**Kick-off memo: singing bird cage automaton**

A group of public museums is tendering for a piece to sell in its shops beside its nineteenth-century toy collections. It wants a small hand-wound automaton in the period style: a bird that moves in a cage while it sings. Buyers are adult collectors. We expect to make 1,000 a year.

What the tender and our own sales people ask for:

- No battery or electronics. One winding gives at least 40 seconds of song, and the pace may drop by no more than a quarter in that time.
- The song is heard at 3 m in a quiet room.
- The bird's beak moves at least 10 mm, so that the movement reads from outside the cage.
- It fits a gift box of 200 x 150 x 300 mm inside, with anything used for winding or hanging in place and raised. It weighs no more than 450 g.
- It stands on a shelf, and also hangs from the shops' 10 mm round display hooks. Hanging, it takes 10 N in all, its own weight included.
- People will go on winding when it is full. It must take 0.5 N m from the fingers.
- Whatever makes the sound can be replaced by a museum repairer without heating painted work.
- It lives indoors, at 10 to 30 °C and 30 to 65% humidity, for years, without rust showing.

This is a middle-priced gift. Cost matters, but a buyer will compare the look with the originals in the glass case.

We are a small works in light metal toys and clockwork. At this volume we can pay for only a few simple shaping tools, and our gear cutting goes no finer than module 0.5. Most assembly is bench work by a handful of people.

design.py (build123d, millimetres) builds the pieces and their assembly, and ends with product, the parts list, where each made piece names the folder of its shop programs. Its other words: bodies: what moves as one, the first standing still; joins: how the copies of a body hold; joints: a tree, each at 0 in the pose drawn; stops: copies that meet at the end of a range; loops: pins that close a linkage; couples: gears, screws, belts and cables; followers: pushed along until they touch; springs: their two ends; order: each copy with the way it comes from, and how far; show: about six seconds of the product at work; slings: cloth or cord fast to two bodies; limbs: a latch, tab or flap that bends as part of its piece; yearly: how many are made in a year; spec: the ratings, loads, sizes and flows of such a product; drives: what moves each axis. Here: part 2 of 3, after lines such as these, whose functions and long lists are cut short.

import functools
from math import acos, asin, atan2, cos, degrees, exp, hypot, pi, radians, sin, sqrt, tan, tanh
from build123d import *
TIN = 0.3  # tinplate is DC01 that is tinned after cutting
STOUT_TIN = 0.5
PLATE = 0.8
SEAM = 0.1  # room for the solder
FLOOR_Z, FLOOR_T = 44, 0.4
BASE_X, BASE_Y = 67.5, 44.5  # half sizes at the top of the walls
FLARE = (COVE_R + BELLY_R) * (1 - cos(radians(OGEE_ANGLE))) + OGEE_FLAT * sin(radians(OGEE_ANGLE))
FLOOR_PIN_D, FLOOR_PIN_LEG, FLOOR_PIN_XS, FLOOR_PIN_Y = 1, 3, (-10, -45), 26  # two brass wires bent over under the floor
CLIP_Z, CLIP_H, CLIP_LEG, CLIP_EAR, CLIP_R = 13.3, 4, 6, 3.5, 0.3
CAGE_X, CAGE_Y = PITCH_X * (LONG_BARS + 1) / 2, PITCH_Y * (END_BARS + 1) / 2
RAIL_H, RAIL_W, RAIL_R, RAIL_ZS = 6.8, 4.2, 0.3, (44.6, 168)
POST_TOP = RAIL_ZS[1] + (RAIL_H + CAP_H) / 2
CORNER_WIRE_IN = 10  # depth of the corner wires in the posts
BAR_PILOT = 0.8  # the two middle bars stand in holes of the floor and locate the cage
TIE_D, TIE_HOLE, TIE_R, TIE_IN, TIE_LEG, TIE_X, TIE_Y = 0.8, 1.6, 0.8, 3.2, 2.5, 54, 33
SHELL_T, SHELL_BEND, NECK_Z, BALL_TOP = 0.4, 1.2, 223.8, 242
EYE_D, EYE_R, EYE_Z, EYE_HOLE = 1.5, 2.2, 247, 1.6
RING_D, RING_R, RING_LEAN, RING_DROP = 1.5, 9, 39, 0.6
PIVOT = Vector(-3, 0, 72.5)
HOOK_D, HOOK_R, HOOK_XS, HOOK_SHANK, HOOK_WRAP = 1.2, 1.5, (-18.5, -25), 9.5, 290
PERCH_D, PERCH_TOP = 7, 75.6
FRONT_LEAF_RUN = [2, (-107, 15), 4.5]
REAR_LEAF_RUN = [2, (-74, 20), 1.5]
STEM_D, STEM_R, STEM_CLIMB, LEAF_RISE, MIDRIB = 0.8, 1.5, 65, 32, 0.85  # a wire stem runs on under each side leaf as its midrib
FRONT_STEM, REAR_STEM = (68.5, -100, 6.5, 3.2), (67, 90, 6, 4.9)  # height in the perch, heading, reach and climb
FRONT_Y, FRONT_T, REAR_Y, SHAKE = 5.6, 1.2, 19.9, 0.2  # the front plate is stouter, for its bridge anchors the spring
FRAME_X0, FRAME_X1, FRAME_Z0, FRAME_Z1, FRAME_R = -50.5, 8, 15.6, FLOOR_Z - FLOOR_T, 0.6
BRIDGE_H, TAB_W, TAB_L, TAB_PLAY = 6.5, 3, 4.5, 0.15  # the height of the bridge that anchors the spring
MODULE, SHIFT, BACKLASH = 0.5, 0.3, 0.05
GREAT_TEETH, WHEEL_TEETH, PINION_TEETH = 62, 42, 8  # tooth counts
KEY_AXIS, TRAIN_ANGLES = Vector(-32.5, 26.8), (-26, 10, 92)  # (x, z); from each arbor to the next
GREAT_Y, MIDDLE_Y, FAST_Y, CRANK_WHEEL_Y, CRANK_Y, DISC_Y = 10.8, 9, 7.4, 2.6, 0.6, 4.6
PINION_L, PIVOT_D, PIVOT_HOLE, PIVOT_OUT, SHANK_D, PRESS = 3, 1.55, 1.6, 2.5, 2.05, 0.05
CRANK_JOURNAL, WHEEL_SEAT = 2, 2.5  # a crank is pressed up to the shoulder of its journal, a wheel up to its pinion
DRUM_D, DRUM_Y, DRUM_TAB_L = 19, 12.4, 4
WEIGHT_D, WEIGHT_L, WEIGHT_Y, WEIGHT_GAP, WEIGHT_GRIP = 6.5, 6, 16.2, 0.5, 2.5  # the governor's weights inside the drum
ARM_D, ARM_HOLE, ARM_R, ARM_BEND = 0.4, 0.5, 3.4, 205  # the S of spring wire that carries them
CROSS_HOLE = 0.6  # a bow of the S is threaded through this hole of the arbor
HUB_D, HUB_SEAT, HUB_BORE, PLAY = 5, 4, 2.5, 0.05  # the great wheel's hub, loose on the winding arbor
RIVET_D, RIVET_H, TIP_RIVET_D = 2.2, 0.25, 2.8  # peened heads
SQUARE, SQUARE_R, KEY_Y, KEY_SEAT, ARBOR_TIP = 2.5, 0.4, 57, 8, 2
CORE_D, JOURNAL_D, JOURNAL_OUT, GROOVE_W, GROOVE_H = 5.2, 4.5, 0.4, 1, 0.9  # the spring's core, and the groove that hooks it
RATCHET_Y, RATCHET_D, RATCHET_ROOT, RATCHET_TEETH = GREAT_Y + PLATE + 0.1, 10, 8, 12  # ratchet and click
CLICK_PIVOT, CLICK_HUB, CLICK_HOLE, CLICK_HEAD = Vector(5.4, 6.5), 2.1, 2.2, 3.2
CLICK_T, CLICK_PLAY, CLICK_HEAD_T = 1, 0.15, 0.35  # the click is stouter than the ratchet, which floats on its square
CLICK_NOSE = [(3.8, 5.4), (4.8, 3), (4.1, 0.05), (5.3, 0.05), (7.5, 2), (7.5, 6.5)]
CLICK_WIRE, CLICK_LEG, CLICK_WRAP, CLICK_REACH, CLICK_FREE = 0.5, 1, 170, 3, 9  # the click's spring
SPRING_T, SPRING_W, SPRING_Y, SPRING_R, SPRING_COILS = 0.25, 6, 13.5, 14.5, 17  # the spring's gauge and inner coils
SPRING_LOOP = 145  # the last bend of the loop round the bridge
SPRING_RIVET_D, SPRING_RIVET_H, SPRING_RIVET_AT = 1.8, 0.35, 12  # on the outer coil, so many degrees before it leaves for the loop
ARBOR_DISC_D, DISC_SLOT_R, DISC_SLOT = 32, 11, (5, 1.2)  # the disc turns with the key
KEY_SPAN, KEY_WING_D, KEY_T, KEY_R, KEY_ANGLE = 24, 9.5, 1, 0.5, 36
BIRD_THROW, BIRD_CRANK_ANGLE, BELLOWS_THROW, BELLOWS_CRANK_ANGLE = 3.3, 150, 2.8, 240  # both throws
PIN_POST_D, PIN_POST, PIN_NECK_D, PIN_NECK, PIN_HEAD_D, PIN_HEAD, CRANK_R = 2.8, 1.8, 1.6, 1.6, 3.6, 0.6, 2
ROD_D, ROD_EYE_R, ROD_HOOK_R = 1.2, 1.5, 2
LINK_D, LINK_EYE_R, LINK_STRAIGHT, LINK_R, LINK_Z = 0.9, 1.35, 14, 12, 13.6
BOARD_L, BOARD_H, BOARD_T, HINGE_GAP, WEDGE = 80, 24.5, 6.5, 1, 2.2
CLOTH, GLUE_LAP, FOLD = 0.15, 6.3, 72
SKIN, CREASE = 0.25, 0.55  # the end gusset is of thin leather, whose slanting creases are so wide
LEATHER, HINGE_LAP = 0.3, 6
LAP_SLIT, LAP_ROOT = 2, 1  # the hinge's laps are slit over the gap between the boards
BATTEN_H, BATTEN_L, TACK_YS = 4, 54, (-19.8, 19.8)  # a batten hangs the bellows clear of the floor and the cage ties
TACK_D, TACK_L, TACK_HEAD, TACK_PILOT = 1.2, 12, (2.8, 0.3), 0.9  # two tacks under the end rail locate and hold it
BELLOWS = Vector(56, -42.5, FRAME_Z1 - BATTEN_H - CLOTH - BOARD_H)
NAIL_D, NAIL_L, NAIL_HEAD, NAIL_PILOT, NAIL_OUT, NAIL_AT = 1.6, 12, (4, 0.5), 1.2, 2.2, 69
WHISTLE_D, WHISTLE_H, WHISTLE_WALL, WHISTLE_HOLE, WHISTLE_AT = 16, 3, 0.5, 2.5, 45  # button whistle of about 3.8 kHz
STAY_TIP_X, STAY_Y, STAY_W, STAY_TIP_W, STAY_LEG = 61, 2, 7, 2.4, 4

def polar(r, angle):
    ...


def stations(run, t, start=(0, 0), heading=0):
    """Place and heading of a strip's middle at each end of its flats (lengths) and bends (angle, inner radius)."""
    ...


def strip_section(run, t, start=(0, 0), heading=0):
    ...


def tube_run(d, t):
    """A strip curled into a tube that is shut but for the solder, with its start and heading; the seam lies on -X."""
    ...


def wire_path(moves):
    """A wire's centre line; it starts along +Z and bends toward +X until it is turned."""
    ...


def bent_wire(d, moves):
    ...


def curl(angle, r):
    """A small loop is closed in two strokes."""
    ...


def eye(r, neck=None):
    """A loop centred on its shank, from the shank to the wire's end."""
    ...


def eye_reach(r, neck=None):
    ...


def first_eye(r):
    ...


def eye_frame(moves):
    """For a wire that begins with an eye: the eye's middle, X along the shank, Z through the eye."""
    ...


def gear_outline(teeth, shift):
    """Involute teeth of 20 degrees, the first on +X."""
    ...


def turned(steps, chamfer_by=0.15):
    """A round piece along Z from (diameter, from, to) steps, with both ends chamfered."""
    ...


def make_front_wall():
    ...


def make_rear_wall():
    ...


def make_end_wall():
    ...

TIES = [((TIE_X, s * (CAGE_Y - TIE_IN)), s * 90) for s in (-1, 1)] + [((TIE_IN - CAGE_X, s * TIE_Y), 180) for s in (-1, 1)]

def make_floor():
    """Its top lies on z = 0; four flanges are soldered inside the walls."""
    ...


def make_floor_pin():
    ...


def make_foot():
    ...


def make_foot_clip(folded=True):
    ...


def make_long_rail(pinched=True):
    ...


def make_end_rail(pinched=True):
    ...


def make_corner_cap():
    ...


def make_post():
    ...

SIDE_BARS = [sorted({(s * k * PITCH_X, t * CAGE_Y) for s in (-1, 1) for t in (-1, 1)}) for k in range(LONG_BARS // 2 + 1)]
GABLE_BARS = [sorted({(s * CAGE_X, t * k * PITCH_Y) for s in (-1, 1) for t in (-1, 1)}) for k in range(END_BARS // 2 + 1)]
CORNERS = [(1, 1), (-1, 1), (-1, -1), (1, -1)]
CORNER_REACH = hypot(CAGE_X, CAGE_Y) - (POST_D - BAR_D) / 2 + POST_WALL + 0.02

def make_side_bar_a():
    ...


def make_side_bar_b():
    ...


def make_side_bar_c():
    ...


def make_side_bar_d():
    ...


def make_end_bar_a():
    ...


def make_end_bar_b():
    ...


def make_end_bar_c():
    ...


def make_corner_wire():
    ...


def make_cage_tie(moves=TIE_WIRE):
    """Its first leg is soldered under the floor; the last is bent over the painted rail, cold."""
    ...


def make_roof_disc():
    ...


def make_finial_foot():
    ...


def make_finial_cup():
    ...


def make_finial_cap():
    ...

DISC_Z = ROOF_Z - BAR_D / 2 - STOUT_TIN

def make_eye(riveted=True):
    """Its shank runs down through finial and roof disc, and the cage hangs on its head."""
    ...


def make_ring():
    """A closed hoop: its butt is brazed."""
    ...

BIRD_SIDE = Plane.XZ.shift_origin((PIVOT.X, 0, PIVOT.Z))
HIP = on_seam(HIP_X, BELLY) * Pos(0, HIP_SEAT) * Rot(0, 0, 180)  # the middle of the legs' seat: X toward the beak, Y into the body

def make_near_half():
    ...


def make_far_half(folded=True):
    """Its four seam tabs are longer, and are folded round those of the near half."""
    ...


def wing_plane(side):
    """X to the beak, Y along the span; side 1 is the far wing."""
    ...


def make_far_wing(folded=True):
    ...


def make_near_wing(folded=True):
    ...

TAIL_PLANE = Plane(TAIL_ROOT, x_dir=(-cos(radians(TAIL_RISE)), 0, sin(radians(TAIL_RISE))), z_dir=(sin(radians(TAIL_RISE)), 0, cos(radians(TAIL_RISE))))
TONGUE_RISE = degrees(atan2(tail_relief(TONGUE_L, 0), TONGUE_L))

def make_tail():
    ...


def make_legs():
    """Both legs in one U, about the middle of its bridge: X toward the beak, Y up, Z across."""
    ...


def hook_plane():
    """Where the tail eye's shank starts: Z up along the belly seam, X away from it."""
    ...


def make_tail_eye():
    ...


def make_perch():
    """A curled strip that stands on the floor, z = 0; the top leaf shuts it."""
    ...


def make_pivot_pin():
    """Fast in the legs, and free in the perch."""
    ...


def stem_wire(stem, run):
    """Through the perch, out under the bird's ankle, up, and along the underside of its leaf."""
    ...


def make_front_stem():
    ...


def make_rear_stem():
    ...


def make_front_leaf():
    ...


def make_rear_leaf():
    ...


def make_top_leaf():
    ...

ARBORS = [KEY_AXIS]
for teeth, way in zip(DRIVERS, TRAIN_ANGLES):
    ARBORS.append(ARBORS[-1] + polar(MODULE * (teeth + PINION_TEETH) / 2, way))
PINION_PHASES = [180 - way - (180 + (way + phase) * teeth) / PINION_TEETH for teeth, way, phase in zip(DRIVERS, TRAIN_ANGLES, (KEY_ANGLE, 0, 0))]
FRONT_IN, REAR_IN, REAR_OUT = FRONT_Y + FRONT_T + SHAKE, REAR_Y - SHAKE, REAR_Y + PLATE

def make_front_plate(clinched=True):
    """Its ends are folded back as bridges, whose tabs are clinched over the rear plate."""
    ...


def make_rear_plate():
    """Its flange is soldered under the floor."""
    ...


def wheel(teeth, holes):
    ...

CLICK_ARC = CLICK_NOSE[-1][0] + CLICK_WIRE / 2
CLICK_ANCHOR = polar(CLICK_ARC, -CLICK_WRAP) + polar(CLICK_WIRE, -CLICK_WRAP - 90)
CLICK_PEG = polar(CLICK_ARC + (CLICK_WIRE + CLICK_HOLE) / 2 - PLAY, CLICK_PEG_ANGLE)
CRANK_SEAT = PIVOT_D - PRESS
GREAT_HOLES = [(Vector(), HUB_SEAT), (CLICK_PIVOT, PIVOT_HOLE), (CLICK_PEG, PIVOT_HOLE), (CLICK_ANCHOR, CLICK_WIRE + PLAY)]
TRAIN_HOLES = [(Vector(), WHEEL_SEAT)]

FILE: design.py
CRANK_WHEEL_HOLES = [(Vector(), CRANK_SEAT), (Vector(BIRD_THROW, 0), PIVOT_HOLE)]


def make_great_wheel():
    return wheel(GREAT_TEETH, GREAT_HOLES)


def make_train_wheel():
    return wheel(WHEEL_TEETH, TRAIN_HOLES)


def make_crank_wheel():
    return wheel(WHEEL_TEETH, CRANK_WHEEL_HOLES)


PINION_D = MODULE * (PINION_TEETH + 2 + 2 * SHIFT)


def pinion_steps(y):
    """From the pinion's face back to the rear pivot."""
    return [(PINION_D, y, y + PINION_L), (SHANK_D, y + PINION_L, REAR_IN), (PIVOT_D, REAR_IN, REAR_OUT + PIVOT_OUT)]


def arbor_steps(crank_y, wheel_y):
    """The crank's seat, the front journal and the wheel's seat; both seats are knurled."""
    return [(PIVOT_D, crank_y - 0.3, crank_y + PLATE), (CRANK_JOURNAL, crank_y + PLATE, FRONT_IN), (WHEEL_SEAT + PRESS, FRONT_IN, wheel_y + PLATE), *pinion_steps(wheel_y + PLATE)]


MIDDLE_STEPS = arbor_steps(CRANK_WHEEL_Y, MIDDLE_Y)
FAST_STEPS = arbor_steps(CRANK_Y, FAST_Y)
FLY_STEPS = [(PIVOT_D, FRONT_Y - 0.5, FRONT_IN), *pinion_steps(FRONT_IN)]


def pinion_arbor(steps):
    start = next(a for d, a, _ in steps if d == PINION_D)
    with BuildPart() as arbor:
        add(turned([(min(d, WHEEL_SEAT + PRESS), a, b) for d, a, b in steps]))
        extrude(Plane.XY.offset(start) * gear_outline(PINION_TEETH, SHIFT), amount=PINION_L, dir=(0, 0, 1))
    return arbor.part


def make_middle_arbor():
    return pinion_arbor(MIDDLE_STEPS)


def make_fast_arbor():
    return pinion_arbor(FAST_STEPS)


def make_fly_arbor():
    with BuildPart() as arbor:
        add(pinion_arbor(FLY_STEPS))
        with Locations(Plane.YZ.shift_origin((0, 0, WEIGHT_Y))):
            Hole(CROSS_HOLE / 2, SHANK_D)
    return arbor.part


def bored(steps, bore):
    with BuildPart() as piece:
        add(turned(steps))
        Hole(bore / 2, steps[-1][2])
    return piece.part


WEIGHT_R = DRUM_D / 2 - STOUT_TIN - WEIGHT_GAP - WEIGHT_D / 2
ARM_WAY = ARM_BEND - 90  # from a weight's radius to the arbor's cross hole
ARM_RADIAL = (WEIGHT_R - ARM_R * (1 + sin(radians(ARM_WAY)))) / cos(radians(ARM_WAY))
ARM_BOW = polar(ARM_RADIAL, ARM_WAY) + polar(ARM_R, ARM_WAY - 90)
ARM_TIP = Vector(WEIGHT_R, WEIGHT_D / 2 - WEIGHT_GRIP)
ARM_WIRE = [("FEED", ARM_BOW.Y - ARM_TIP.Y), *curl(ARM_BEND, ARM_R), ("FEED", 2 * ARM_RADIAL), ("TURN", 180), *curl(ARM_BEND, ARM_R), ("FEED", ARM_BOW.Y - ARM_TIP.Y)]
ARM_FLEX = ARM_BOW + Vector(0, ARM_R)  # an arm bends about this point, until its weight rubs the drum
WEIGHT_LEVER = (Vector(WEIGHT_R, 0) - ARM_FLEX).length
WEIGHT_ANGLES = [degrees(acos((ARM_FLEX.length ** 2 + WEIGHT_LEVER ** 2 - r ** 2) / (2 * ARM_FLEX.length * WEIGHT_LEVER))) for r in (WEIGHT_R, WEIGHT_R + WEIGHT_GAP)]
WEIGHT_SWING = round(WEIGHT_ANGLES[1] - WEIGHT_ANGLES[0], 1)
WEIGHT_STEPS = [(WEIGHT_D, -WEIGHT_L / 2, WEIGHT_L / 2)]


def make_governor_spring():
    return bent_wire(ARM_D, ARM_WIRE)


def make_governor_weight():
    with BuildPart() as weight:
        add(turned(WEIGHT_STEPS))
        with BuildSketch(Plane.XZ.offset(-WEIGHT_D / 2)):
            Circle(ARM_HOLE / 2)
        extrude(amount=WEIGHT_GRIP + SEAM, mode=Mode.SUBTRACT)
    return weight.part


def make_governor_drum(clinched=True):
    """A curled band on the rear plate's inner face, z = 0; its tab on +Y is clinched over the plate, and that on -Y is spread in its slot."""
    with BuildPart() as drum:
        with BuildSketch(Plane.XY.offset(DRUM_Y - REAR_Y)):
            add(strip_section(*tube_run(DRUM_D, STOUT_TIN)))
        extrude(amount=REAR_Y - DRUM_Y + PLATE + STOUT_TIN + DRUM_TAB_L * (not clinched))
        with BuildSketch():
            Circle(DRUM_D)
            Rectangle(TAB_W, 2 * DRUM_D, mode=Mode.SUBTRACT)
        extrude(amount=2 * DRUM_TAB_L, mode=Mode.SUBTRACT)
        with Locations((0, 0, PLATE)):
            Box(DRUM_D, DRUM_D, DRUM_D, align=(Align.CENTER, Align.MAX, Align.MIN), mode=Mode.SUBTRACT)
        if clinched:
            with BuildSketch(Plane.XY.offset(PLATE)) as tab:
                with Locations((0, DRUM_D / 2 - STOUT_TIN - DRUM_TAB_L)):
                    Rectangle(TAB_W, DRUM_D, align=(Align.CENTER, Align.MIN))
                fillet(tab.vertices().group_by(Axis.Y)[0], TAB_W * 0.4)
                Circle((DRUM_D - STOUT_TIN) / 2, mode=Mode.INTERSECT)
            extrude(amount=STOUT_TIN)
    return drum.part


HUB_STEPS = [(HUB_SEAT - PLAY, DISC_Y + STOUT_TIN + 0.1, FRONT_IN), (HUB_D, FRONT_IN, GREAT_Y), (HUB_SEAT - PLAY, GREAT_Y, GREAT_Y + PLATE)]


def make_hub():
    return bored(HUB_STEPS, HUB_BORE)


CORE_Y, ARBOR_END = RATCHET_Y + PLATE, KEY_Y + KEY_SEAT
WINDING_STEPS = [(TIP_RIVET_D, DISC_Y - RIVET_H, DISC_Y), (ARBOR_TIP - PLAY, DISC_Y, DISC_Y + STOUT_TIN), (HUB_BORE - PLAY, DISC_Y + STOUT_TIN, RATCHET_Y)]
CORE_END = REAR_IN + RATCHET_Y - GREAT_Y - PLATE  # hub, ratchet and core together have the end shake of one arbor
CORE_STEPS = [(CORE_D, CORE_Y, CORE_END), (JOURNAL_D, CORE_END, REAR_OUT + JOURNAL_OUT)]
GROOVE_YS = (SPRING_Y, REAR_Y - GROOVE_W / 2)  # shut at both ends, the groove keeps the spring's tail in line with its loop
SQUARE_HOLE = SQUARE + 2 * PLAY


def make_winding_arbor(steps=WINDING_STEPS):
    """Drawn square wire, turned at its front end only."""
    with BuildPart() as arbor:
        add(turned(steps))
        with BuildSketch(Plane.XY.offset(steps[-1][2])):
            RectangleRounded(SQUARE, SQUARE, SQUARE_R)
        extrude(amount=ARBOR_END - steps[-1][2])
    return arbor.part


def make_spring_core():
    """It slides on the square, keeps the ratchet in place and runs in the rear plate."""
    with BuildPart() as core:
        add(turned(CORE_STEPS))
        with BuildSketch():
            Rectangle(SQUARE_HOLE, SQUARE_HOLE)
        extrude(amount=ARBOR_END, mode=Mode.SUBTRACT)
        with BuildSketch(Plane.YZ.offset(CORE_D / 2)):
            SlotCenterPoint((0, sum(GROOVE_YS) / 2), (0, GROOVE_YS[1]), GROOVE_W)
        extrude(amount=-GROOVE_H, mode=Mode.SUBTRACT)
    return core.part


def make_ratchet():
    step = 360 / RATCHET_TEETH
    with BuildPart() as ratchet:
        with BuildSketch():
            Polygon(*[p for k in range(RATCHET_TEETH) for p in (polar(RATCHET_D / 2, k * step - 3), polar(RATCHET_D / 2, k * step), polar(RATCHET_ROOT / 2, k * step))], align=None)
            Rectangle(SQUARE_HOLE, SQUARE_HOLE, mode=Mode.SUBTRACT)
        extrude(amount=PLATE)
    return ratchet.part


def make_click():
    with BuildPart() as click:
        with BuildSketch():
            Circle(CLICK_HUB)
            Polygon(*[Vector(p) - CLICK_PIVOT for p in CLICK_NOSE], align=None)
            Circle(CLICK_HOLE / 2, mode=Mode.SUBTRACT)
        extrude(amount=CLICK_T)
    return click.part


CLICK_HEAD_Y = GREAT_Y + PLATE + CLICK_T + CLICK_PLAY
CLICK_PIN_STEPS = [(RIVET_D, GREAT_Y - RIVET_H, GREAT_Y), (PIVOT_D, GREAT_Y, GREAT_Y + PLATE),
                   (CLICK_HOLE - 2 * PLAY, GREAT_Y + PLATE, CLICK_HEAD_Y), (CLICK_HEAD, CLICK_HEAD_Y, CLICK_HEAD_Y + CLICK_HEAD_T)]


def make_click_pin():
    return turned(CLICK_PIN_STEPS)


CLICK_SPRING_WIRE = [("FEED", CLICK_LEG), ("BEND", 90, CLICK_WIRE), ("TURN", 90), ("BEND", CLICK_WRAP, CLICK_ARC), ("FEED", CLICK_REACH)]
CLICK_SPRING_Y = RATCHET_Y + PLATE / 2


def make_click_spring():
    return bent_wire(CLICK_WIRE, CLICK_SPRING_WIRE)


def make_arbor_disc():
    with BuildPart() as disc:
        with BuildSketch():
            Circle(ARBOR_DISC_D / 2)
            with PolarLocations(DISC_SLOT_R, 2, start_angle=90):
                SlotOverall(*DISC_SLOT, mode=Mode.SUBTRACT)
            Circle(ARBOR_TIP / 2, mode=Mode.SUBTRACT)
        extrude(amount=STOUT_TIN)
    return disc.part


KEY_IN = SQUARE + SEAM
KEY_WING = KEY_SPAN / 2 - KEY_IN / 2 - KEY_T - KEY_R + 0.5
KEY_RUN = [KEY_WING, (90, KEY_R), KEY_T, (-90, KEY_R), KEY_IN - 2 * KEY_R, (-90, KEY_R), KEY_T, (90, KEY_R), KEY_WING]
KEY_START = (-KEY_SPAN / 2 - 0.5, (KEY_IN - 3 * KEY_T) / 2 - 2 * KEY_R)


def make_key():
    """Two round wings, folded round three sides of the square."""
    with BuildPart() as key:
        with BuildSketch():
            add(strip_section(KEY_RUN, KEY_T, KEY_START))
        extrude(amount=2 * KEY_SEAT)
        with BuildSketch(Plane.XZ) as outline:
            wing = (KEY_SPAN - KEY_WING_D) / 2
            Polygon((-3.2, 0), (3.2, 0), (wing, KEY_SEAT - 2), (wing, KEY_SEAT), (-wing, KEY_SEAT), (-wing, KEY_SEAT - 2), align=None)
            with Locations((wing, KEY_SEAT), (-wing, KEY_SEAT)):
                Circle(KEY_WING_D / 2)
        extrude(amount=KEY_SPAN, both=True, mode=Mode.INTERSECT)
    return key.part


SPRING_HOOK = Vector(FRAME_X0 + FRONT_T / 2 - KEY_AXIS.X, KEY_AXIS.Y - FRAME_Z0 - FRONT_T / 2)


def make_mainspring():
    """A spiral of half turns from the core's groove to a closed loop round the lower bridge."""
    first, hook, root = CORE_D / 2 + 0.15, FRONT_T / sqrt(2) + 0.02, CORE_D / 2 - GROOVE_H + PLAY
    start = polar(root, KEY_ANGLE) + polar((GROOVE_W - SPRING_T) / 2, KEY_ANGLE + 90)
    past = asin((GROOVE_W / 2 + 0.1) / (first - 0.1))
    radii = [first + (SPRING_R - SPRING_T - first) * k / (2 * SPRING_COILS) for k in range(2 * SPRING_COILS + 1)]
    run = [(first - 0.1) * cos(past) - root, (90 + degrees(past), 0.1), *[(180, r) for r in radii[:-1]]]
    at, way = stations(run, SPRING_T, start, KEY_ANGLE)[-1]
    to_hook = SPRING_HOOK - at - polar(radii[-1] + SPRING_T / 2, way + 90)
    leave = degrees(atan2(to_hook.Y, to_hook.X)) + 90 - degrees(acos((radii[-1] - hook) / to_hook.length))
    run += [((leave - way) % 360, radii[-1]), sqrt(to_hook.length ** 2 - (radii[-1] - hook) ** 2), ((270 - leave) % 360, hook), BRIDGE_H - FRONT_T, (SPRING_LOOP, hook)]
    marks = stations(run, SPRING_T, start, KEY_ANGLE)
    (corner, _), (end, back) = marks[-4], marks[-1]
    tail = (corner - end).dot(polar(1, leave + 90)) / sin(radians(back - leave))
    with BuildPart() as spring:
        with BuildSketch():
            add(strip_section(run, SPRING_T, start, KEY_ANGLE))
            add(strip_section([tail], SPRING_T, end, back))
        extrude(amount=SPRING_W)
        out = polar(1, leave - 90 - SPRING_RIVET_AT)
        with BuildSketch(Plane(SPRING_HOOK - to_hook + out * (radii[-1] + SPRING_T / 2) + Vector(0, 0, SPRING_W / 2), z_dir=out)):
            Circle(SPRING_RIVET_D / 2)
        extrude(amount=SPRING_T / 2 + SPRING_RIVET_H, taper=30)
    return spring.part


CRANK_HOLES = [(Vector(), CRANK_SEAT), (Vector(BELLOWS_THROW, 0), PIVOT_HOLE)]


def make_crank():
    with BuildPart() as crank:
        with BuildSketch():
            SlotCenterPoint((BELLOWS_THROW / 2, 0), (BELLOWS_THROW, 0), 2 * CRANK_R)
        extrude(amount=PLATE)
        for at, d in CRANK_HOLES:
            with Locations(at):
                Hole(d / 2)
    return crank.part


PIN_EYE = PIN_POST + PIN_NECK / 2  # from the crank's face to the middle of the neck
PIN_STEPS = [(PIN_HEAD_D, -PIN_POST - PIN_NECK - PIN_HEAD, -PIN_POST - PIN_NECK), (PIN_NECK_D, -PIN_POST - PIN_NECK, -PIN_POST),
             (PIN_POST_D, -PIN_POST, 0), (PIVOT_D, 0, PLATE), (RIVET_D, PLATE, PLATE + RIVET_H)]


def make_crank_pin():
    return turned(PIN_STEPS)


def on_arbor(k, y, offset=Vector()):
    return Vector(ARBORS[k].X + offset.X, y, ARBORS[k].Y + offset.Y)


BIRD_PIN = on_arbor(1, CRANK_WHEEL_Y - PIN_EYE, polar(BIRD_THROW, BIRD_CRANK_ANGLE))
BELLOWS_PIN = on_arbor(2, CRANK_Y - PIN_EYE, polar(BELLOWS_THROW, BELLOWS_CRANK_ANGLE))


def tail_pin():
    return hook_plane().from_local_coords((HOOK_R, 0, HOOK_SHANK))


def rod_wire():
    shank = (tail_pin() - BIRD_PIN).length - eye_reach(ROD_EYE_R) - eye_reach(ROD_HOOK_R) - ROD_HOOK_R
    return [*first_eye(ROD_EYE_R), ("FEED", shank), ("TURN", 90), *eye(ROD_HOOK_R)]


def make_bird_rod():
    return bent_wire(ROD_D, rod_wire())


# ---------------------------------------------------------------- bellows
def half_gap(y):
    return HINGE_GAP / 2 + y * tan(radians(WEDGE))


BOARD_ACROSS = BOARD_T / cos(radians(WEDGE))
NAIL = BELLOWS + Vector(-half_gap(NAIL_AT) - BOARD_ACROSS / 2, NAIL_AT, 0)
LINK_EYE = Vector(NAIL.X, NAIL.Y, LINK_Z)
LINK_WAY = Vector(LINK_EYE.X - BELLOWS_PIN.X, 0, LINK_EYE.Z - BELLOWS_PIN.Z)
LINK_LEG = Vector(LINK_WAY.length - LINK_STRAIGHT, LINK_EYE.Y - BELLOWS_PIN.Y)
LINK_KINK = degrees(atan2(LINK_LEG.Y, LINK_LEG.X))
LINK_TAKEN = LINK_R * tan(radians(LINK_KINK / 2)) + eye_reach(LINK_EYE_R)
LINK_WIRE = [*first_eye(LINK_EYE_R), ("FEED", LINK_STRAIGHT - LINK_TAKEN), ("TURN", -90), ("BEND", LINK_KINK, LINK_R), ("FEED", LINK_LEG.length - LINK_TAKEN), *eye(LINK_EYE_R)]


def make_bellows_link():
    return bent_wire(LINK_D, LINK_WIRE)


def board_plan(side):
    """A board along Y, its inner face on x = 0, both ends cut square to the middle of the wedge."""
    skew, length = BOARD_T * tan(radians(WEDGE)), BOARD_L / cos(radians(WEDGE))
    with BuildSketch() as plan:
        Polygon(*[(0, 0), (side * BOARD_T, skew), (side * BOARD_T, length + skew), (0, length)][::side], align=None)
    return plan.sketch


def board_place(side):
    return Pos(BELLOWS) * Pos(side * HINGE_GAP / 2, 0, 0) * Rot(0, 0, -side * WEDGE)


NAIL_HOLE = (board_place(-1).inverse() * Pos(NAIL)).position
TACKS = [Vector(BELLOWS.X + half_gap(y - BELLOWS.Y) + BOARD_ACROSS / 2, y, FLOOR_Z) for y in TACK_YS]
TACK_HOLES = [(board_place(1).inverse() * Pos(at.X, at.Y, BELLOWS.Z + BOARD_H)).position for at in TACKS]
TACK_DEPTH = TACK_L - FLOOR_T - BATTEN_H
BATTEN_AT = (TACK_HOLES[0] + TACK_HOLES[1]) / 2
BATTEN_HOLES = [at - BATTEN_AT + Vector(0, 0, BATTEN_H) for at in TACK_HOLES]


def make_moving_board():
    with BuildPart() as board:
        extrude(board_plan(-1), amount=BOARD_H)
        with Locations(NAIL_HOLE):
            Hole(NAIL_PILOT / 2, NAIL_L - NAIL_OUT + 1)
    return board.part


def make_fixed_board():
    with BuildPart() as board:
        extrude(board_plan(1), amount=BOARD_H)
        with Locations(*TACK_HOLES):
            Hole(TACK_PILOT / 2, TACK_DEPTH)
        with Locations(Plane.YZ.shift_origin((0, WHISTLE_AT, BOARD_H / 2))):
            Hole(WHISTLE_D / 2)
    return board.part


def make_batten():
    with BuildPart() as batten:
        with BuildSketch():
            Rectangle(BOARD_T, BATTEN_L)
        extrude(amount=BATTEN_H)
        with Locations(*BATTEN_HOLES):
            Hole(TACK_PILOT / 2)
    return batten.part


def make_whistle_half():
    with BuildPart() as cup:
        with BuildSketch():
            Circle(WHISTLE_D / 2 - PLAY)
        extrude(amount=WHISTLE_H)
        with BuildSketch():
            Circle(WHISTLE_D / 2 - 2 * WHISTLE_WALL)
        extrude(amount=WHISTLE_H - WHISTLE_WALL, mode=Mode.SUBTRACT)
        Hole(WHISTLE_HOLE / 2)
    return cup.part


def gusset_run(y):
    leg = (half_gap(y) - 3 * CLOTH * sin(radians(FOLD))) / cos(radians(FOLD))
    return [GLUE_LAP, (FOLD, CLOTH), leg, (-2 * FOLD, CLOTH), leg, (FOLD, CLOTH), GLUE_LAP]


def make_side_gusset():
    """Glued over the whole of the boards' long edges, and folded in between them; the fold runs out at the hinge."""
    with BuildPart() as gusset:
        for y in (0, BOARD_L):
            with BuildSketch(Plane.XZ.offset(-y)):
                add(strip_section(gusset_run(y), CLOTH, (-half_gap(y) - GLUE_LAP, -CLOTH / 2)))
        loft(ruled=True)
    return gusset.part


def vee(y, skin):
    """The room in a fold, as (across, depth), skin outside the face that is glued to the boards."""
    mouth, crown = half_gap(y) - (CLOTH + skin) * tan(radians(FOLD / 2)), max(2 * CLOTH - skin, 0) * tan(radians(FOLD / 2))
    side = [(mouth + 1 / tan(radians(FOLD)), -skin - 1), (crown, (mouth - crown) * tan(radians(FOLD)) - skin)]
    return [*side, *[(-x, depth) for x, depth in reversed(side) if x]]


CORNER_LAP = max(depth for _, depth in vee(BOARD_L, 0))


def bellows_end(skin, length, half_width=half_gap(BOARD_L) + GLUE_LAP):
    """The bellows' open end with its side gussets on, grown by a skin: X across, Y up, Z out of it."""
    with BuildPart() as end:
        with Locations((0, 0, skin)):
            Box(2 * half_width, BOARD_H + 2 * (CLOTH + skin), length + skin, align=(Align.CENTER, Align.CENTER, Align.MAX))
        for side in (1, -1):
            for z in (1, -length - 1):
                with BuildSketch(Plane.XY.offset(z)):
                    Polygon(*[(side * x, side * (depth - BOARD_H / 2)) for x, depth in vee(BOARD_L + z, CLOTH + skin)], align=None)
            loft(ruled=True, mode=Mode.SUBTRACT)
    return end.part

def end_pocket(skin):
    """The room in the end fold, into which both side folds stand; the skin narrows it."""
    with BuildPart() as pocket:
        with BuildSketch(Plane.XZ):
            Polygon(*[(-x, -depth) for x, depth in vee(BOARD_L, skin)], align=None)
        extrude(amount=BOARD_H / 2, both=True)
        with BuildSketch(Plane.YZ):
            Rectangle(*2 * [sqrt(2) * (BOARD_H / 2 - CREASE * tan(radians(FOLD))) - 2 * skin], rotation=45)
            Rectangle(BOARD_H - 2 * (CREASE * tan(radians(FOLD)) + sqrt(2) * skin), BOARD_H, align=(Align.CENTER, Align.MIN))
        extrude(amount=BOARD_H, both=True, mode=Mode.INTERSECT)
        with BuildSketch():
            for side in (1, -1):
                Polygon(*[(side * x, side * (depth - BOARD_H / 2)) for x, depth in vee(BOARD_L, -skin)], align=None)
        extrude(amount=BOARD_H, both=True, mode=Mode.SUBTRACT)
        split(bisect_by=Plane.XY.offset(2 * skin), keep=Keep.BOTTOM)
    return pocket.part


def make_end_gusset():
    """Glued over the boards' ends and round the corners. At each corner it turns back over the side fold in a reverse fold:
    two free triangles, whose slanting creases roll as the boards move, so that the skin is neither stretched nor crushed."""
    with BuildPart() as gusset:
        add(bellows_end(SKIN, CORNER_LAP))
        add(bellows_end(0, 2 * CORNER_LAP), mode=Mode.SUBTRACT)
        add(end_pocket(0))
        add(end_pocket(SKIN), mode=Mode.SUBTRACT)
    return gusset.part


HINGE_RUN = [HINGE_LAP - LEATHER, (-90, LEATHER), BOARD_H + 2 * (CLOTH - LEATHER), (-90, LEATHER), HINGE_LAP - LEATHER]
HINGE_START = (HINGE_LAP, -CLOTH - LEATHER / 2)


def make_hinge_strip():
    """Glued across both boards' ends, and turned over the side gussets to seal them. Its laps are slit, so that it only bends."""
    with BuildPart() as strip:
        with BuildSketch(Plane.YZ):
            add(strip_section(HINGE_RUN, LEATHER, HINGE_START, 180))
        extrude(amount=HINGE_GAP / 2 + BOARD_T, both=True)
        with BuildSketch():
            with Locations((0, HINGE_LAP)):
                SlotOverall(2 * (HINGE_LAP - LAP_ROOT), LAP_SLIT, rotation=90)
        extrude(amount=2 * BOARD_H, both=True, mode=Mode.SUBTRACT)
    return strip.part


def nail(d, length, head_d, head):
    with BuildPart() as piece:
        with BuildSketch(Plane.XZ):
            Polygon((0, -head), (head_d / 2, -head), (head_d / 2, 0), (d / 2, 0), (d / 2, length - 2), (0, length), align=None)
        revolve(axis=Axis.Z)
    return piece.part


def make_nail():
    return nail(NAIL_D, NAIL_L, *NAIL_HEAD)


def make_tack():
    return nail(TACK_D, TACK_L, *TACK_HEAD)


STAY_X = BASE_X + FLARE - TIN
STAY_RUN = [STAY_LEG - 2 * STOUT_TIN, (90, STOUT_TIN), STAY_X - STAY_TIP_X - 2 * STOUT_TIN]
STAY_START = (-STOUT_TIN / 2, -STAY_LEG)


def make_bellows_tab():
    reach = STAY_X - STAY_TIP_X
    with BuildPart() as tab:
        with BuildSketch(Plane.XZ):
            add(strip_section(STAY_RUN, STOUT_TIN, STAY_START, 90))
        extrude(amount=STAY_W / 2, both=True)
        with BuildSketch():
            Polygon((1, STAY_W / 2), (-3, STAY_W / 2), (-reach, STAY_TIP_W / 2), (-reach, -STAY_TIP_W / 2), (-3, -STAY_W / 2), (1, -STAY_W / 2), align=None)
        extrude(amount=-STAY_LEG, mode=Mode.INTERSECT)
    return tab.part


# ---------------------------------------------------------------- places
def arbor_place(k, phase=0, y=0):
    return Pos(on_arbor(k, y)) * Rot(-90, 0, 0) * Rot(0, 0, phase)


def bar_place(x, y, z=FLOOR_Z):
    return Pos(x, y, z) * Rot(0, 0, degrees(atan2(-y, -x)))


def foot_place(sx, sy):
    return Plane((sx * BASE_X, sy * BASE_Y, 0), x_dir=(-sy, sx, 0), z_dir=(sx, sy, 0)).location


def clip_place(sx, sy, side):
    return foot_place(sx, sy) * Pos(0, CLIP_Z, 0) * Rot(0, 0, 90 - 90 * side) * Rot(90, 0, 0)


def rod_place(moves, start, way):
    return Plane(start, x_dir=way, z_dir=(0, 1, 0)).location * eye_frame(moves).inverse()


def stem_place(stem):
    z, heading, _, _ = stem
    return Plane(Vector(PIVOT.X, 0, z) - polar(PERCH_D / 2 - SEAM, heading), x_dir=(0, 0, 1), z_dir=polar(1, heading)).location


def leaf_place(stem, run):
    flat = wire_path(stem_wire(stem, run)[:-1]).edges()[-1]
    up = (flat % 0).rotate(Axis.Y, 90)
    return stem_place(stem) * Plane(flat @ 0 + up * STEM_D / 2, x_dir=flat % 0, z_dir=up).location


GOVERNOR_AT = arbor_place(3, PINION_PHASES[2] - ARM_WAY, WEIGHT_Y)
ARM_PLANE = Plane(ARM_TIP, x_dir=(-1, 0, 0), z_dir=(0, 1, 0))
RING_PIN = Vector(0, 0, EYE_Z - RING_DROP)
BELLOWS_HINGE = BELLOWS + Vector(0, -LEATHER / 2, BOARD_H / 2)
CLICK_AT, CLICK_PEG_AT = (arbor_place(0, KEY_ANGLE) * Pos(at) for at in (CLICK_PIVOT, CLICK_PEG))
CLICK_SPRING_AT = arbor_place(0, KEY_ANGLE, CLICK_SPRING_Y - CLICK_WIRE - CLICK_LEG) * Pos(CLICK_ANCHOR) * Rot(0, 0, 90 - CLICK_WRAP)

if __name__ == "__main__":
    end_wall, foot, foot_clip, post, corner_cap = make_end_wall(), make_foot(), make_foot_clip(), make_post(), make_corner_cap()
    long_rail, end_rail, corner_wire, cage_tie = make_long_rail(), make_end_rail(), make_corner_wire(), make_cage_tie()
    side_a, side_b, side_c, side_d = make_side_bar_a(), make_side_bar_b(), make_side_bar_c(), make_side_bar_d()
    end_a, end_b, end_c = make_end_bar_a(), make_end_bar_b(), make_end_bar_c()
    train_wheel, crank_pin, click_pin, weight = make_train_wheel(), make_crank_pin(), make_click_pin(), make_governor_weight()
    side_gusset, whistle_half, floor_pin, tack = make_side_gusset(), make_whistle_half(), make_floor_pin(), make_tack()
    corner_way = Vector(CAGE_X, CAGE_Y).normalized() * CORNER_REACH
    assembly = Compound(children=[
        Pos(0, 0, FLOOR_Z) * make_floor(),  # Floor-1
        Pos(0, -BASE_Y, 0) * Rot(0, 0, 180) * make_front_wall(),  # Front wall-1
        Pos(0, BASE_Y, 0) * make_rear_wall(),  # Rear wall-1
        *[Pos(s * BASE_X, 0, 0) * Rot(0, 0, -90 * s) * end_wall for s in (1, -1)],  # End wall
        *[foot_place(*c) * foot for c in CORNERS],  # Foot
        *[clip_place(*c, side) * foot_clip for c in CORNERS for side in (1, -1)],  # Foot clip
        *[Pos(sx * CAGE_X, sy * CAGE_Y, FLOOR_Z) * post for sx, sy in CORNERS],  # Post
        *[Rot(0, 0, a) * Pos(0, CAGE_Y, z) * long_rail for z in RAIL_ZS for a in (0, 180)],  # Long rail
        *[Rot(0, 0, a) * Pos(0, CAGE_X, z) * end_rail for z in RAIL_ZS for a in (-90, 90)],  # End rail
        *[Pos(sx * CAGE_X, sy * CAGE_Y, z + RAIL_H / 2) * Rot(0, 0, 90 * k) * corner_cap for z in RAIL_ZS for k, (sx, sy) in enumerate(CORNERS)],  # Corner cap
        *[bar_place(*at, FLOOR_Z - BAR_PILOT) * side_a for at in SIDE_BARS[0]],  # Side bar A
        *[bar_place(*at) * side_b for at in SIDE_BARS[1]],  # Side bar B
        *[bar_place(*at) * side_c for at in SIDE_BARS[2]],  # Side bar C
        *[bar_place(*at) * side_d for at in SIDE_BARS[3]],  # Side bar D
        *[bar_place(*at) * end_a for at in GABLE_BARS[0]],  # End bar A
        *[bar_place(*at) * end_b for at in GABLE_BARS[1]],  # End bar B
        *[bar_place(*at) * end_c for at in GABLE_BARS[2]],  # End bar C
        *[bar_place(sx * corner_way.X, sy * corner_way.Y, POST_TOP - CORNER_WIRE_IN) * corner_wire for sx, sy in CORNERS],  # Corner wire
        *[Pos(*at, FRAME_Z1 - TIE_D / 2) * Rot(0, 0, way + 180) * Pos(TIE_LEG + TIE_R, 0, 0) * Rot(0, -90, 0) * cage_tie for at, way in TIES],  # Cage tie
        Pos(0, 0, DISC_Z) * make_roof_disc(),  # Roof disc-1
        Pos(0, 0, NECK_Z - SHELL_T) * Rot(180, 0, 0) * make_finial_foot(),  # Finial foot-1
        Pos(0, 0, NECK_Z + SHELL_T) * make_finial_cup(),  # Finial cup-1
        Pos(0, 0, BALL_TOP - SHELL_T) * Rot(180, 0, 0) * make_finial_cap(),  # Finial cap-1
        Pos(0, 0, DISC_Z) * make_eye(),  # Eye-1
        Pos(RING_PIN) * Rot(0, RING_LEAN, 0) * Rot(0, 0, 90) * Pos(0, 0, -2 * RING_R) * Rot(0, -90, 0) * make_ring(),  # Ring-1
        Pos(PIVOT.X, 0, FLOOR_Z) * make_perch(),  # Perch-1
        Pos(PIVOT) * Rot(-90, 0, 0) * make_pivot_pin(),  # Pivot pin-1
        stem_place(FRONT_STEM) * make_front_stem(),  # Front stem-1
        stem_place(REAR_STEM) * make_rear_stem(),  # Rear stem-1
        leaf_place(FRONT_STEM, FRONT_LEAF_RUN) * make_front_leaf(),  # Front leaf-1
        leaf_place(REAR_STEM, REAR_LEAF_RUN) * make_rear_leaf(),  # Rear leaf-1
        Pos(PIVOT.X - PERCH_D / 2, 0, PERCH_TOP) * make_top_leaf(),  # Top leaf-1
        BIRD_SIDE.location * make_near_half(),  # Near half-1
        BIRD_SIDE.location * make_far_half(),  # Far half-1
        wing_plane(-1).location * make_near_wing(),  # Near wing-1
        wing_plane(1).location * make_far_wing(),  # Far wing-1
        TAIL_PLANE.location * make_tail(),  # Tail-1
        BIRD_SIDE.location * HIP * make_legs(),  # Legs-1
        hook_plane().location * make_tail_eye(),  # Tail eye-1
        rod_place(rod_wire(), BIRD_PIN, tail_pin() - BIRD_PIN) * make_bird_rod(),  # Bird rod-1
        Location() * make_front_plate(),  # Front plate-1
        Location() * make_rear_plate(),  # Rear plate-1
        *[Pos(x, FLOOR_PIN_Y, FLOOR_Z) * Rot(180, 0, 0) * floor_pin for x in FLOOR_PIN_XS],  # Floor pin
        arbor_place(0, KEY_ANGLE) * make_winding_arbor(),  # Winding arbor-1
        arbor_place(0, KEY_ANGLE) * make_spring_core(),  # Spring core-1
        arbor_place(0, KEY_ANGLE, KEY_Y) * make_key(),  # Key-1
        arbor_place(0, KEY_ANGLE, RATCHET_Y) * make_ratchet(),  # Ratchet-1
        arbor_place(0, KEY_ANGLE, DISC_Y) * make_arbor_disc(),  # Arbor disc-1
        arbor_place(0, 0, SPRING_Y) * make_mainspring(),  # Mainspring-1
        arbor_place(0) * make_hub(),  # Hub-1
        arbor_place(0, KEY_ANGLE, GREAT_Y) * make_great_wheel(),  # Great wheel-1
        *[at * click_pin for at in (CLICK_AT, CLICK_PEG_AT)],  # Click pin
        CLICK_AT * Pos(0, 0, RATCHET_Y) * make_click(),  # Click-1
        CLICK_SPRING_AT * make_click_spring(),  # Click spring-1
        arbor_place(1, PINION_PHASES[0]) * make_middle_arbor(),  # Middle arbor-1
        arbor_place(2, PINION_PHASES[1]) * make_fast_arbor(),  # Fast arbor-1
        arbor_place(3, PINION_PHASES[2]) * make_fly_arbor(),  # Fly arbor-1
        *[arbor_place(k, 0, y) * train_wheel for k, y in ((1, MIDDLE_Y), (2, FAST_Y))],  # Train wheel
        GOVERNOR_AT * ARM_PLANE.location * make_governor_spring(),  # Governor spring-1
        *[GOVERNOR_AT * Rot(0, 0, a) * Pos(WEIGHT_R, 0, 0) * weight for a in (0, 180)],  # Governor weight
        arbor_place(3, 90, REAR_Y) * make_governor_drum(),  # Governor drum-1
        arbor_place(1, -BIRD_CRANK_ANGLE, CRANK_WHEEL_Y) * make_crank_wheel(),  # Crank wheel-1
        arbor_place(2, -BELLOWS_CRANK_ANGLE, CRANK_Y) * make_crank(),  # Crank-1
        *[Pos(at + Vector(0, PIN_EYE, 0)) * Rot(-90, 0, 0) * crank_pin for at in (BIRD_PIN, BELLOWS_PIN)],  # Crank pin
        rod_place(LINK_WIRE, BELLOWS_PIN, LINK_WAY) * make_bellows_link(),  # Bellows link-1
        board_place(1) * make_fixed_board(),  # Fixed board-1
        board_place(-1) * make_moving_board(),  # Moving board-1
        *[Pos(BELLOWS) * Pos(0, 0, z) * Rot(0, a, 0) * side_gusset for z, a in ((0, 0), (BOARD_H, 180))],  # Side gusset
        Pos(BELLOWS + Vector(0, BOARD_L, BOARD_H / 2)) * Rot(-90, 0, 0) * make_end_gusset(),  # End gusset-1
        Pos(BELLOWS) * make_hinge_strip(),  # Hinge strip-1
        board_place(1) * Pos(BATTEN_AT + Vector(0, 0, CLOTH)) * make_batten(),  # Batten-1
        *[Pos(at) * Rot(180, 0, 0) * tack for at in TACKS],  # Tack
        *[board_place(1) * Pos(BOARD_T / 2, WHISTLE_AT, BOARD_H / 2) * Rot(0, a, 0) * whistle_half for a in (90, -90)],  # Whistle half
        Pos(NAIL - Vector(0, 0, NAIL_OUT)) * make_nail(),  # Nail-1
        Pos(STAY_X, STAY_Y, BELLOWS.Z - CLOTH) * make_bellows_tab(),  # Bellows tab-1
    ])


MAROON, GILT, CREAM, GREEN, OCHRE = "#4f1c18 paint", "#a8873a paint", "#cdbf9c paint", "#56664a paint", "#b06a22 paint"
RAIL_RED, DARK = "#35191c paint", "blackened steel"
TINPLATE, WIRE = "steel DC01", "mild steel S235"
BAR_KINDS = {f"{kind} bar {letter}": len(places) for kind, bars in (("Side", SIDE_BARS), ("End", GABLE_BARS)) for letter, places in zip("ABCD", bars)}
MADE = [
    (TINPLATE, "#a38167 paint", ["Floor"]),
    (TINPLATE, MAROON, ["Front wall", "Rear wall", "End wall"]),
    (TINPLATE, RAIL_RED, ["Long rail", "End rail", "Corner cap"]),
    (TINPLATE, GILT, ["Foot clip", "Roof disc"]),
    ("brass C260", GILT, ["Foot"]),
    (WIRE, GILT, ["Post", "Corner wire", *BAR_KINDS]),
    ("brass C260", RAIL_RED, ["Finial foot", "Finial cup", "Finial cap"]),
    (WIRE, "#2e2c2a paint", ["Eye"]),
    ("spring steel", DARK, ["Bellows link"]),
    (WIRE, DARK, ["Ring"]),
    (WIRE, "steel", ["Cage tie"]),
    (TINPLATE, OCHRE, ["Perch"]),
    (WIRE, OCHRE, ["Bird rod"]),
    (WIRE, GREEN, ["Front stem", "Rear stem"]),
    (TINPLATE, GREEN, ["Front leaf", "Rear leaf", "Top leaf"]),
    (TINPLATE, CREAM, ["Near half", "Far half", "Near wing", "Far wing", "Tail"]),
    (WIRE, CREAM, ["Tail eye"]),
    (TINPLATE, "#9a5630 paint", ["Legs"]),
    (TINPLATE, DARK, ["Front plate", "Rear plate", "Key", "Arbor disc", "Crank"]),
    (TINPLATE, "#666862 steel", ["Great wheel", "Train wheel", "Crank wheel", "Ratchet", "Click"]),
    (TINPLATE, "steel", ["Bellows tab", "Governor drum"]),
    ("free-cutting steel 11SMnPb30", "steel", ["Middle arbor", "Fast arbor", "Fly arbor", "Spring core"]),
    ("steel C45", "steel", ["Winding arbor"]),
    ("cold-heading steel C10C", "steel", ["Click pin", "Crank pin", "Pivot pin"]),
    ("brass C360", "brass", ["Hub", "Whistle half", "Governor weight"]),
    ("brass C260", "brass", ["Floor pin"]),
    ("phosphor bronze", "bronze", ["Click spring", "Governor spring"]),
    ("pine", "#d39c58 pine", ["Fixed board", "Moving board", "Batten"]),
    ("fabric", "#c99552 fabric", ["Side gusset"]),
    ("leather", "#c99552 leather", ["Hinge strip", "End gusset"]),
]
pieces = {name: {"folder": name.lower().replace(" ", "_"), "material": material, "finish": finish} for material, finish, names in MADE for name in names}
for name in ("Foot clip", "Long rail", "End rail", "Cage tie", "Eye", "Far half", "Near wing", "Far wing", "Pivot pin", "Front plate", "Governor drum", "Winding arbor", "Click pin", "Crank pin"):
    pieces[name]["set"] = True
for name in ("Click spring", "Governor spring"):
    pieces[name]["flexible"] = True
for name in ("Long rail", "End rail"):
    pieces[name]["inside"] = GILT
pieces["Floor"]["inside"] = RAIL_RED
pieces["Nail"] = {"bought": f"flat-head nail {NAIL_D} x {NAIL_L}", "material": "steel", "finish": "steel", "grams": 0.2}
pieces["Tack"] = {"bought": f"flat-head nail {TACK_D} x {TACK_L}", "material": "steel", "finish": "steel", "grams": 0.1}
pieces["Mainspring"] = {"bought": f"clockwork mainspring {SPRING_T} x {SPRING_W} x 950, loop end", "material": "spring steel", "finish": "steel", "grams": 11.2, "flexible": True}


def copies(name, count):
    return [f"{name}-{k + 1}" for k in range(count)]


def put(names, way, travel):
    return {"put": [names] if isinstance(names, str) else names, "from": list(way), "travel": travel}


def joined(how, first, *others):
    return [[first, other, how] for other in others]


UP, DOWN, FRONT, REAR, BEAK, TAILWARD = (0, 0, 1), (0, 0, -1), (0, -1, 0), (0, 1, 0), (1, 0, 0), (-1, 0, 0)
BARS = [bar for kind, count in BAR_KINDS.items() for bar in copies(kind, count)]
BAR_RAILS = [f"Long rail-{1 + (y < 0)}" for kind in SIDE_BARS for _, y in kind] + [f"End rail-{1 + (x < 0)}" for kind in GABLE_BARS for x, _ in kind]
CORNER_WALLS = [("Rear wall-1" if sy > 0 else "Front wall-1", f"End wall-{1 + (sx < 0)}") for sx, sy in CORNERS]
CORNER_RAILS = [(f"Long rail-{level + 1 + (sy < 0)}", f"End rail-{level + 1 + (sx < 0)}") for level in (0, 2) for sx, sy in CORNERS]
upper = lambda rail_copy: f"{rail_copy[:-1]}{int(rail_copy[-1]) + 2}"

# The tinplate is soft-soldered throughout; the train wheels are pressed on knurls, pins are riveted, the bellows is glued.
joins = joined("solder", "Floor-1", "Front wall-1", "Rear wall-1", *copies("End wall", 2), "Perch-1", "Front plate-1", "Rear plate-1", *copies("Floor pin", 2), *copies("Cage tie", 4))
for k, walls in enumerate(CORNER_WALLS):
    joins += joined("solder", *walls) + joined("solder", f"Foot-{k + 1}", *walls) + joined("solder", f"Corner wire-{k + 1}", f"Post-{k + 1}", "Roof disc-1")
    joins += joined("stake", f"Foot clip-{2 * k + 1}", f"Foot-{k + 1}") + joined("stake", f"Foot clip-{2 * k + 2}", f"Foot-{k + 1}")
for k, rails in enumerate(CORNER_RAILS):
    joins += joined("solder", f"Corner cap-{k + 1}", f"Post-{k % 4 + 1}", *rails)
for bar, lower in zip(BARS, BAR_RAILS):
    joins += joined("solder", bar, lower, upper(lower), "Roof disc-1")
joins += joined("stake", "Eye-1", "Roof disc-1") + joined("solder", "Finial cap-1", "Eye-1") + joined("solder", "Finial cup-1", "Finial foot-1", "Finial cap-1")
joins += joined("solder", "Top leaf-1", "Perch-1") + joined("glue", "Perch-1", "Front stem-1", "Rear stem-1")
joins += joined("solder", "Front stem-1", "Front leaf-1") + joined("solder", "Rear stem-1", "Rear leaf-1")
joins += joined("solder", "Near half-1", "Far half-1", "Tail-1", "Legs-1", "Tail eye-1") + joined("solder", "Far half-1", "Tail-1", "Legs-1", "Tail eye-1")
joins += joined("stake", "Near wing-1", "Near half-1") + joined("stake", "Far wing-1", "Far half-1") + joined("stake", "Pivot pin-1", "Legs-1")
joins += joined("stake", "Front plate-1", "Rear plate-1") + joined("stake", "Governor drum-1", "Rear plate-1") + joined("solder", "End wall-1", "Bellows tab-1")
joins += [[pin, "Great wheel-1", "stake"] for pin in copies("Click pin", 2)] + joined("solder", "Great wheel-1", "Hub-1", "Click spring-1")
joins += joined("stake", "Winding arbor-1", "Arbor disc-1") + joined("solder", "Winding arbor-1", "Key-1")
joins += joined("press", "Middle arbor-1", "Train wheel-1", "Crank wheel-1") + joined("press", "Fast arbor-1", "Train wheel-2", "Crank-1")
joins += joined("solder", "Governor spring-1", "Fly arbor-1", *copies("Governor weight", 2))
joins += joined("stake", "Crank pin-1", "Crank wheel-1") + joined("stake", "Crank pin-2", "Crank-1")
GUSSETS = [*copies("Side gusset", 2), "End gusset-1"]
joins += joined("glue", "Fixed board-1", "Hinge strip-1", *GUSSETS, *copies("Whistle half", 2)) + joined("glue", "Moving board-1", "Hinge strip-1", *GUSSETS)
joins += joined("glue", "End gusset-1", *GUSSETS[:2]) + joined("glue", "Hinge strip-1", *GUSSETS[:2]) + joined("glue", "Batten-1", "Side gusset-2", "Floor-1")

# Base, bird, side leaves and cage are each soldered, washed and painted on their own. The motor is soldered to lands that are masked
# under the floor, and the floor's top is brushed last. All that follows the key goes together cold: the cage is set on its two
# pilots, and the four ties are bent over its rails.
order = [
    {"put": ["Floor-1"]}, put("Front wall-1", FRONT, 20), put("Rear wall-1", REAR, 20), put("End wall-1", BEAK, 20), put("End wall-2", TAILWARD, 20),
    *[put(f"Foot-{k + 1}", (sx, sy, 0), 20) for k, (sx, sy) in enumerate(CORNERS)],
    *[{"put": [f"Foot clip-{k + 1}"], "path": [[-12 * CORNERS[k // 2][0], -12 * CORNERS[k // 2][1], 0], [0, 0, -20]]} for k in range(8)],
    {"put": ["Bellows tab-1"], "path": [[-5, 0, 0], [0, 0, -20]]},
    put(copies("Floor pin", 2), DOWN, 10), put(copies("Cage tie", 4), DOWN, 20), put("Perch-1", UP, 10), put("Top leaf-1", UP, 10),
    {"group": "great wheel", "steps": [
        {"put": ["Great wheel-1"]}, put("Hub-1", FRONT, 10), put("Click spring-1", REAR, 10), put("Click-1", REAR, 10), put(copies("Click pin", 2), REAR, 10)]},
    {"group": "middle arbor", "steps": [{"put": ["Middle arbor-1"]}, put("Train wheel-1", FRONT, 10)]},
    {"group": "fast arbor", "steps": [{"put": ["Fast arbor-1"]}, put("Train wheel-2", FRONT, 10)]},
    {"group": "fly", "steps": [
        {"put": ["Fly arbor-1"]}, {"put": ["Governor spring-1"], "in_place": "threaded"},
        *[put(f"Governor weight-{k + 1}", Plane(GOVERNOR_AT).y_dir * way, WEIGHT_GRIP + 1) for k, way in enumerate((-1, 1))]]},
    {"group": "rear plate", "steps": [{"put": ["Rear plate-1"]}, put("Governor drum-1", FRONT, 10)]},
    {"group": "bird crank", "steps": [{"put": ["Crank wheel-1"]}, put("Crank pin-1", FRONT, 5)]},
    {"group": "bellows crank", "steps": [{"put": ["Crank-1"]}, put("Crank pin-2", FRONT, 5)]},
    {"group": "motor", "steps": [
        {"put": ["Front plate-1"]}, put("@fast arbor", REAR, 30), put("@middle arbor", REAR, 30), put("@fly", REAR, 30), put("@great wheel", REAR, 30),
        put("Ratchet-1", REAR, 20), put("Winding arbor-1", REAR, 30), put("Spring core-1", REAR, 60),
        {"put": ["Mainspring-1"], "in_place": "wound"},  # it comes coiled: its loop slides over the bridge and its tail springs into the groove
        put("@rear plate", REAR, 60), put("Arbor disc-1", FRONT, 10), put("@bird crank", FRONT, 10), put("@bellows crank", FRONT, 10)]},
    {"put": ["@motor"], "path": [[0, 0, -0.5], [0, -1, 0], [0, -22, 0], [0, 0, -50]]},
    put("Key-1", REAR, 15),
    {"group": "near side", "steps": [{"put": ["Near half-1"]}, put("Near wing-1", wing_plane(-1).y_dir, 10)]},
    {"group": "bird", "steps": [
        {"put": ["Far half-1"]}, put("Far wing-1", wing_plane(1).y_dir, 10), put("@near side", FRONT, 15), put("Tail-1", Plane(TAIL_PLANE.location * Rot(0, -TONGUE_RISE, 0)).x_dir, 10),
        put("Legs-1", -Plane(BIRD_SIDE.location * HIP).y_dir, 5), put("Tail eye-1", DOWN, 10)]},
    {"put": ["@bird"], "path": [[-10, 0, 5], [0, 0, 30]]}, put("Pivot pin-1", FRONT, 15), {"put": ["Bird rod-1"], "in_place": "opened"},
    {"group": "front leaf", "steps": [{"put": ["Front stem-1"]}, put("Front leaf-1", UP, 10)]}, put("@front leaf", polar(1, FRONT_STEM[1]), 15),
    {"group": "rear leaf", "steps": [{"put": ["Rear stem-1"]}, put("Rear leaf-1", UP, 10)]}, put("@rear leaf", polar(1, REAR_STEM[1]), 15),
    {"group": "bellows", "steps": [
        {"put": ["Fixed board-1"]}, put("Whistle half-1", BEAK, 10), put("Whistle half-2", TAILWARD, 10), put("Side gusset-1", DOWN, 15), put("Moving board-1", TAILWARD, 10),
        put("Side gusset-2", UP, 15), put("Hinge strip-1", FRONT, 10), put("End gusset-1", REAR, 15), put("Batten-1", UP, 5), put("Nail-1", DOWN, 15)]},
    {"put": ["@bellows"], "path": [[-5, 0, 0], [0, 0, -50]]}, put(copies("Tack", 2), UP, 15), {"put": ["Bellows link-1"], "in_place": "opened"},
    {"group": "handle", "steps": [{"put": ["Eye-1"]}, {"put": ["Ring-1"], "in_place": "opened"}]},  # the ring is brazed here, away from soft solder
    {"group": "cage", "steps": [
        {"put": ["Post-1"]}, put("Corner cap-1", (1, 1, 0), 10), put("Corner cap-5", (1, 1, 0), 10),
        put(["Long rail-1", "Long rail-3"], TAILWARD, 10), put(["End rail-1", "End rail-3"], FRONT, 10),
        put(["Corner cap-2", "Corner cap-6"], (-1, 1, 0), 10), put(["Corner cap-4", "Corner cap-8"], (1, -1, 0), 10), put(["Post-2", "Post-4"], UP, 140),
        put(["Long rail-2", "Long rail-4"], TAILWARD, 10), put(["End rail-2", "End rail-4"], FRONT, 10),
        put(["Corner cap-3", "Corner cap-7"], (-1, -1, 0), 10), put("Post-3", UP, 140),
        put(BARS, UP, 140), put(copies("Corner wire", 4), UP, 20), put("Roof disc-1", DOWN, 170),
        put("Finial foot-1", UP, 10), put("Finial cup-1", UP, 10), put("Finial cap-1", UP, 10), put("@handle", UP, 50)]},
    put("@cage", UP, 110),
]


def hinge(name, on, moves, at, axis=REAR, **more):
    return {"name": name, "type": "hinge", "on": on, "moves": moves, "at": list(at), "axis": list(axis), **more}


def governor_arm(k, side):
    """The end of the spring that carries weight k."""
    on_spring = lambda x, y, z: list(ARM_PLANE.to_local_coords(Vector(side * x, side * y, z)))
    corners = on_spring(ARM_FLEX.X, ARM_TIP.Y - ARM_D, -ARM_D), on_spring(ARM_TIP.X + ARM_D, ARM_FLEX.Y + ARM_D, ARM_D)
    return {"name": f"weight {k}", "of": "Governor spring-1", "box": [list(map(end, *corners)) for end in (min, max)], "at": list((GOVERNOR_AT * Pos(ARM_FLEX * side)).position),
            "axis": list(REAR), "range": [0, WEIGHT_SWING], "with": [f"Governor weight-{k}"]}


WHISTLE_WAY = Vector(0, WHISTLE_AT, BOARD_H / 2)
click_spring_path = CLICK_SPRING_AT * wire_path(CLICK_SPRING_WIRE)
product = {
    "name": "Tinplate singing bird cage",
    "yearly": 1000,
    "pieces": pieces,
    "bodies": {
        "frame": [],
        "great wheel": ["Great wheel-1", "Hub-1", *copies("Click pin", 2), "Click spring-1"],
        "winding arbor": ["Winding arbor-1", "Spring core-1", "Key-1", "Ratchet-1", "Arbor disc-1"],
        "click": ["Click-1"],
        "middle arbor": ["Middle arbor-1", "Train wheel-1", "Crank wheel-1", "Crank pin-1"],
        "fast arbor": ["Fast arbor-1", "Train wheel-2", "Crank-1", "Crank pin-2"],
        "fly": ["Fly arbor-1", "Governor spring-1", *copies("Governor weight", 2)],
        "rod": ["Bird rod-1"],
        "bird": ["Near half-1", "Far half-1", "Near wing-1", "Far wing-1", "Tail-1", "Tail eye-1", "Legs-1", "Pivot pin-1"],
        "link": ["Bellows link-1"],
        "moving board": ["Moving board-1", "Nail-1"],
        "ring": ["Ring-1"],
    },
    "joins": joins,
    "joints": [
        hinge("spring drive", "frame", "great wheel", on_arbor(0, FRONT_Y + FRONT_T / 2)),
        hinge("key", "great wheel", "winding arbor", on_arbor(0, MIDDLE_Y), FRONT),
        hinge("click", "great wheel", "click", (CLICK_AT * Pos(0, 0, CLICK_SPRING_Y)).position, range=[0, 12]),
        hinge("middle arbor", "frame", "middle arbor", on_arbor(1, FRONT_Y + FRONT_T / 2)),
        hinge("fast arbor", "frame", "fast arbor", on_arbor(2, FRONT_Y + FRONT_T / 2)),
        hinge("fly", "frame", "fly", on_arbor(3, FRONT_Y + FRONT_T / 2)),
        # The two cranks, and no stops, end the next four ranges.
        hinge("bird", "frame", "bird", PIVOT, range=[-13.6, 4.1]),
        hinge("rod", "bird", "rod", tail_pin(), range=[-6, 8]),
        hinge("bellows", "frame", "moving board", BELLOWS_HINGE, UP, range=[-3.4, 1.6], flexes="Hinge strip-1"),
        {"name": "link", "type": "ball", "on": "moving board", "moves": "link", "at": list(LINK_EYE), "axis": list(UP), "range": [-8, 8]},
        hinge("ring", "frame", "ring", RING_PIN, slack=True),
    ],
    "limbs": [governor_arm(1, 1), governor_arm(2, -1)],
    "stops": [{"joint": f"weight {k}", "at": WEIGHT_SWING, "between": [f"Governor weight-{k}", "Governor drum-1"]} for k in (1, 2)],
    "loops": [
        {"between": ["rod", "middle arbor"], "at": list(BIRD_PIN), "axis": list(REAR)},
        {"between": ["link", "fast arbor"], "type": "ball", "at": list(BELLOWS_PIN), "axis": list(REAR)},
    ],
    "couples": [
        {"follows": "middle arbor", "drive": "spring drive", "ratio": -GREAT_TEETH / PINION_TEETH, "between": ["Middle arbor-1", "Great wheel-1"]},
        {"follows": "fast arbor", "drive": "middle arbor", "ratio": -WHEEL_TEETH / PINION_TEETH, "between": ["Fast arbor-1", "Train wheel-1"]},
        {"follows": "fly", "drive": "fast arbor", "ratio": -WHEEL_TEETH / PINION_TEETH, "between": ["Fly arbor-1", "Train wheel-2"]},
    ],
    "followers": [{"joint": "click", "between": ["Click-1", "Ratchet-1"], "toward": -1}],
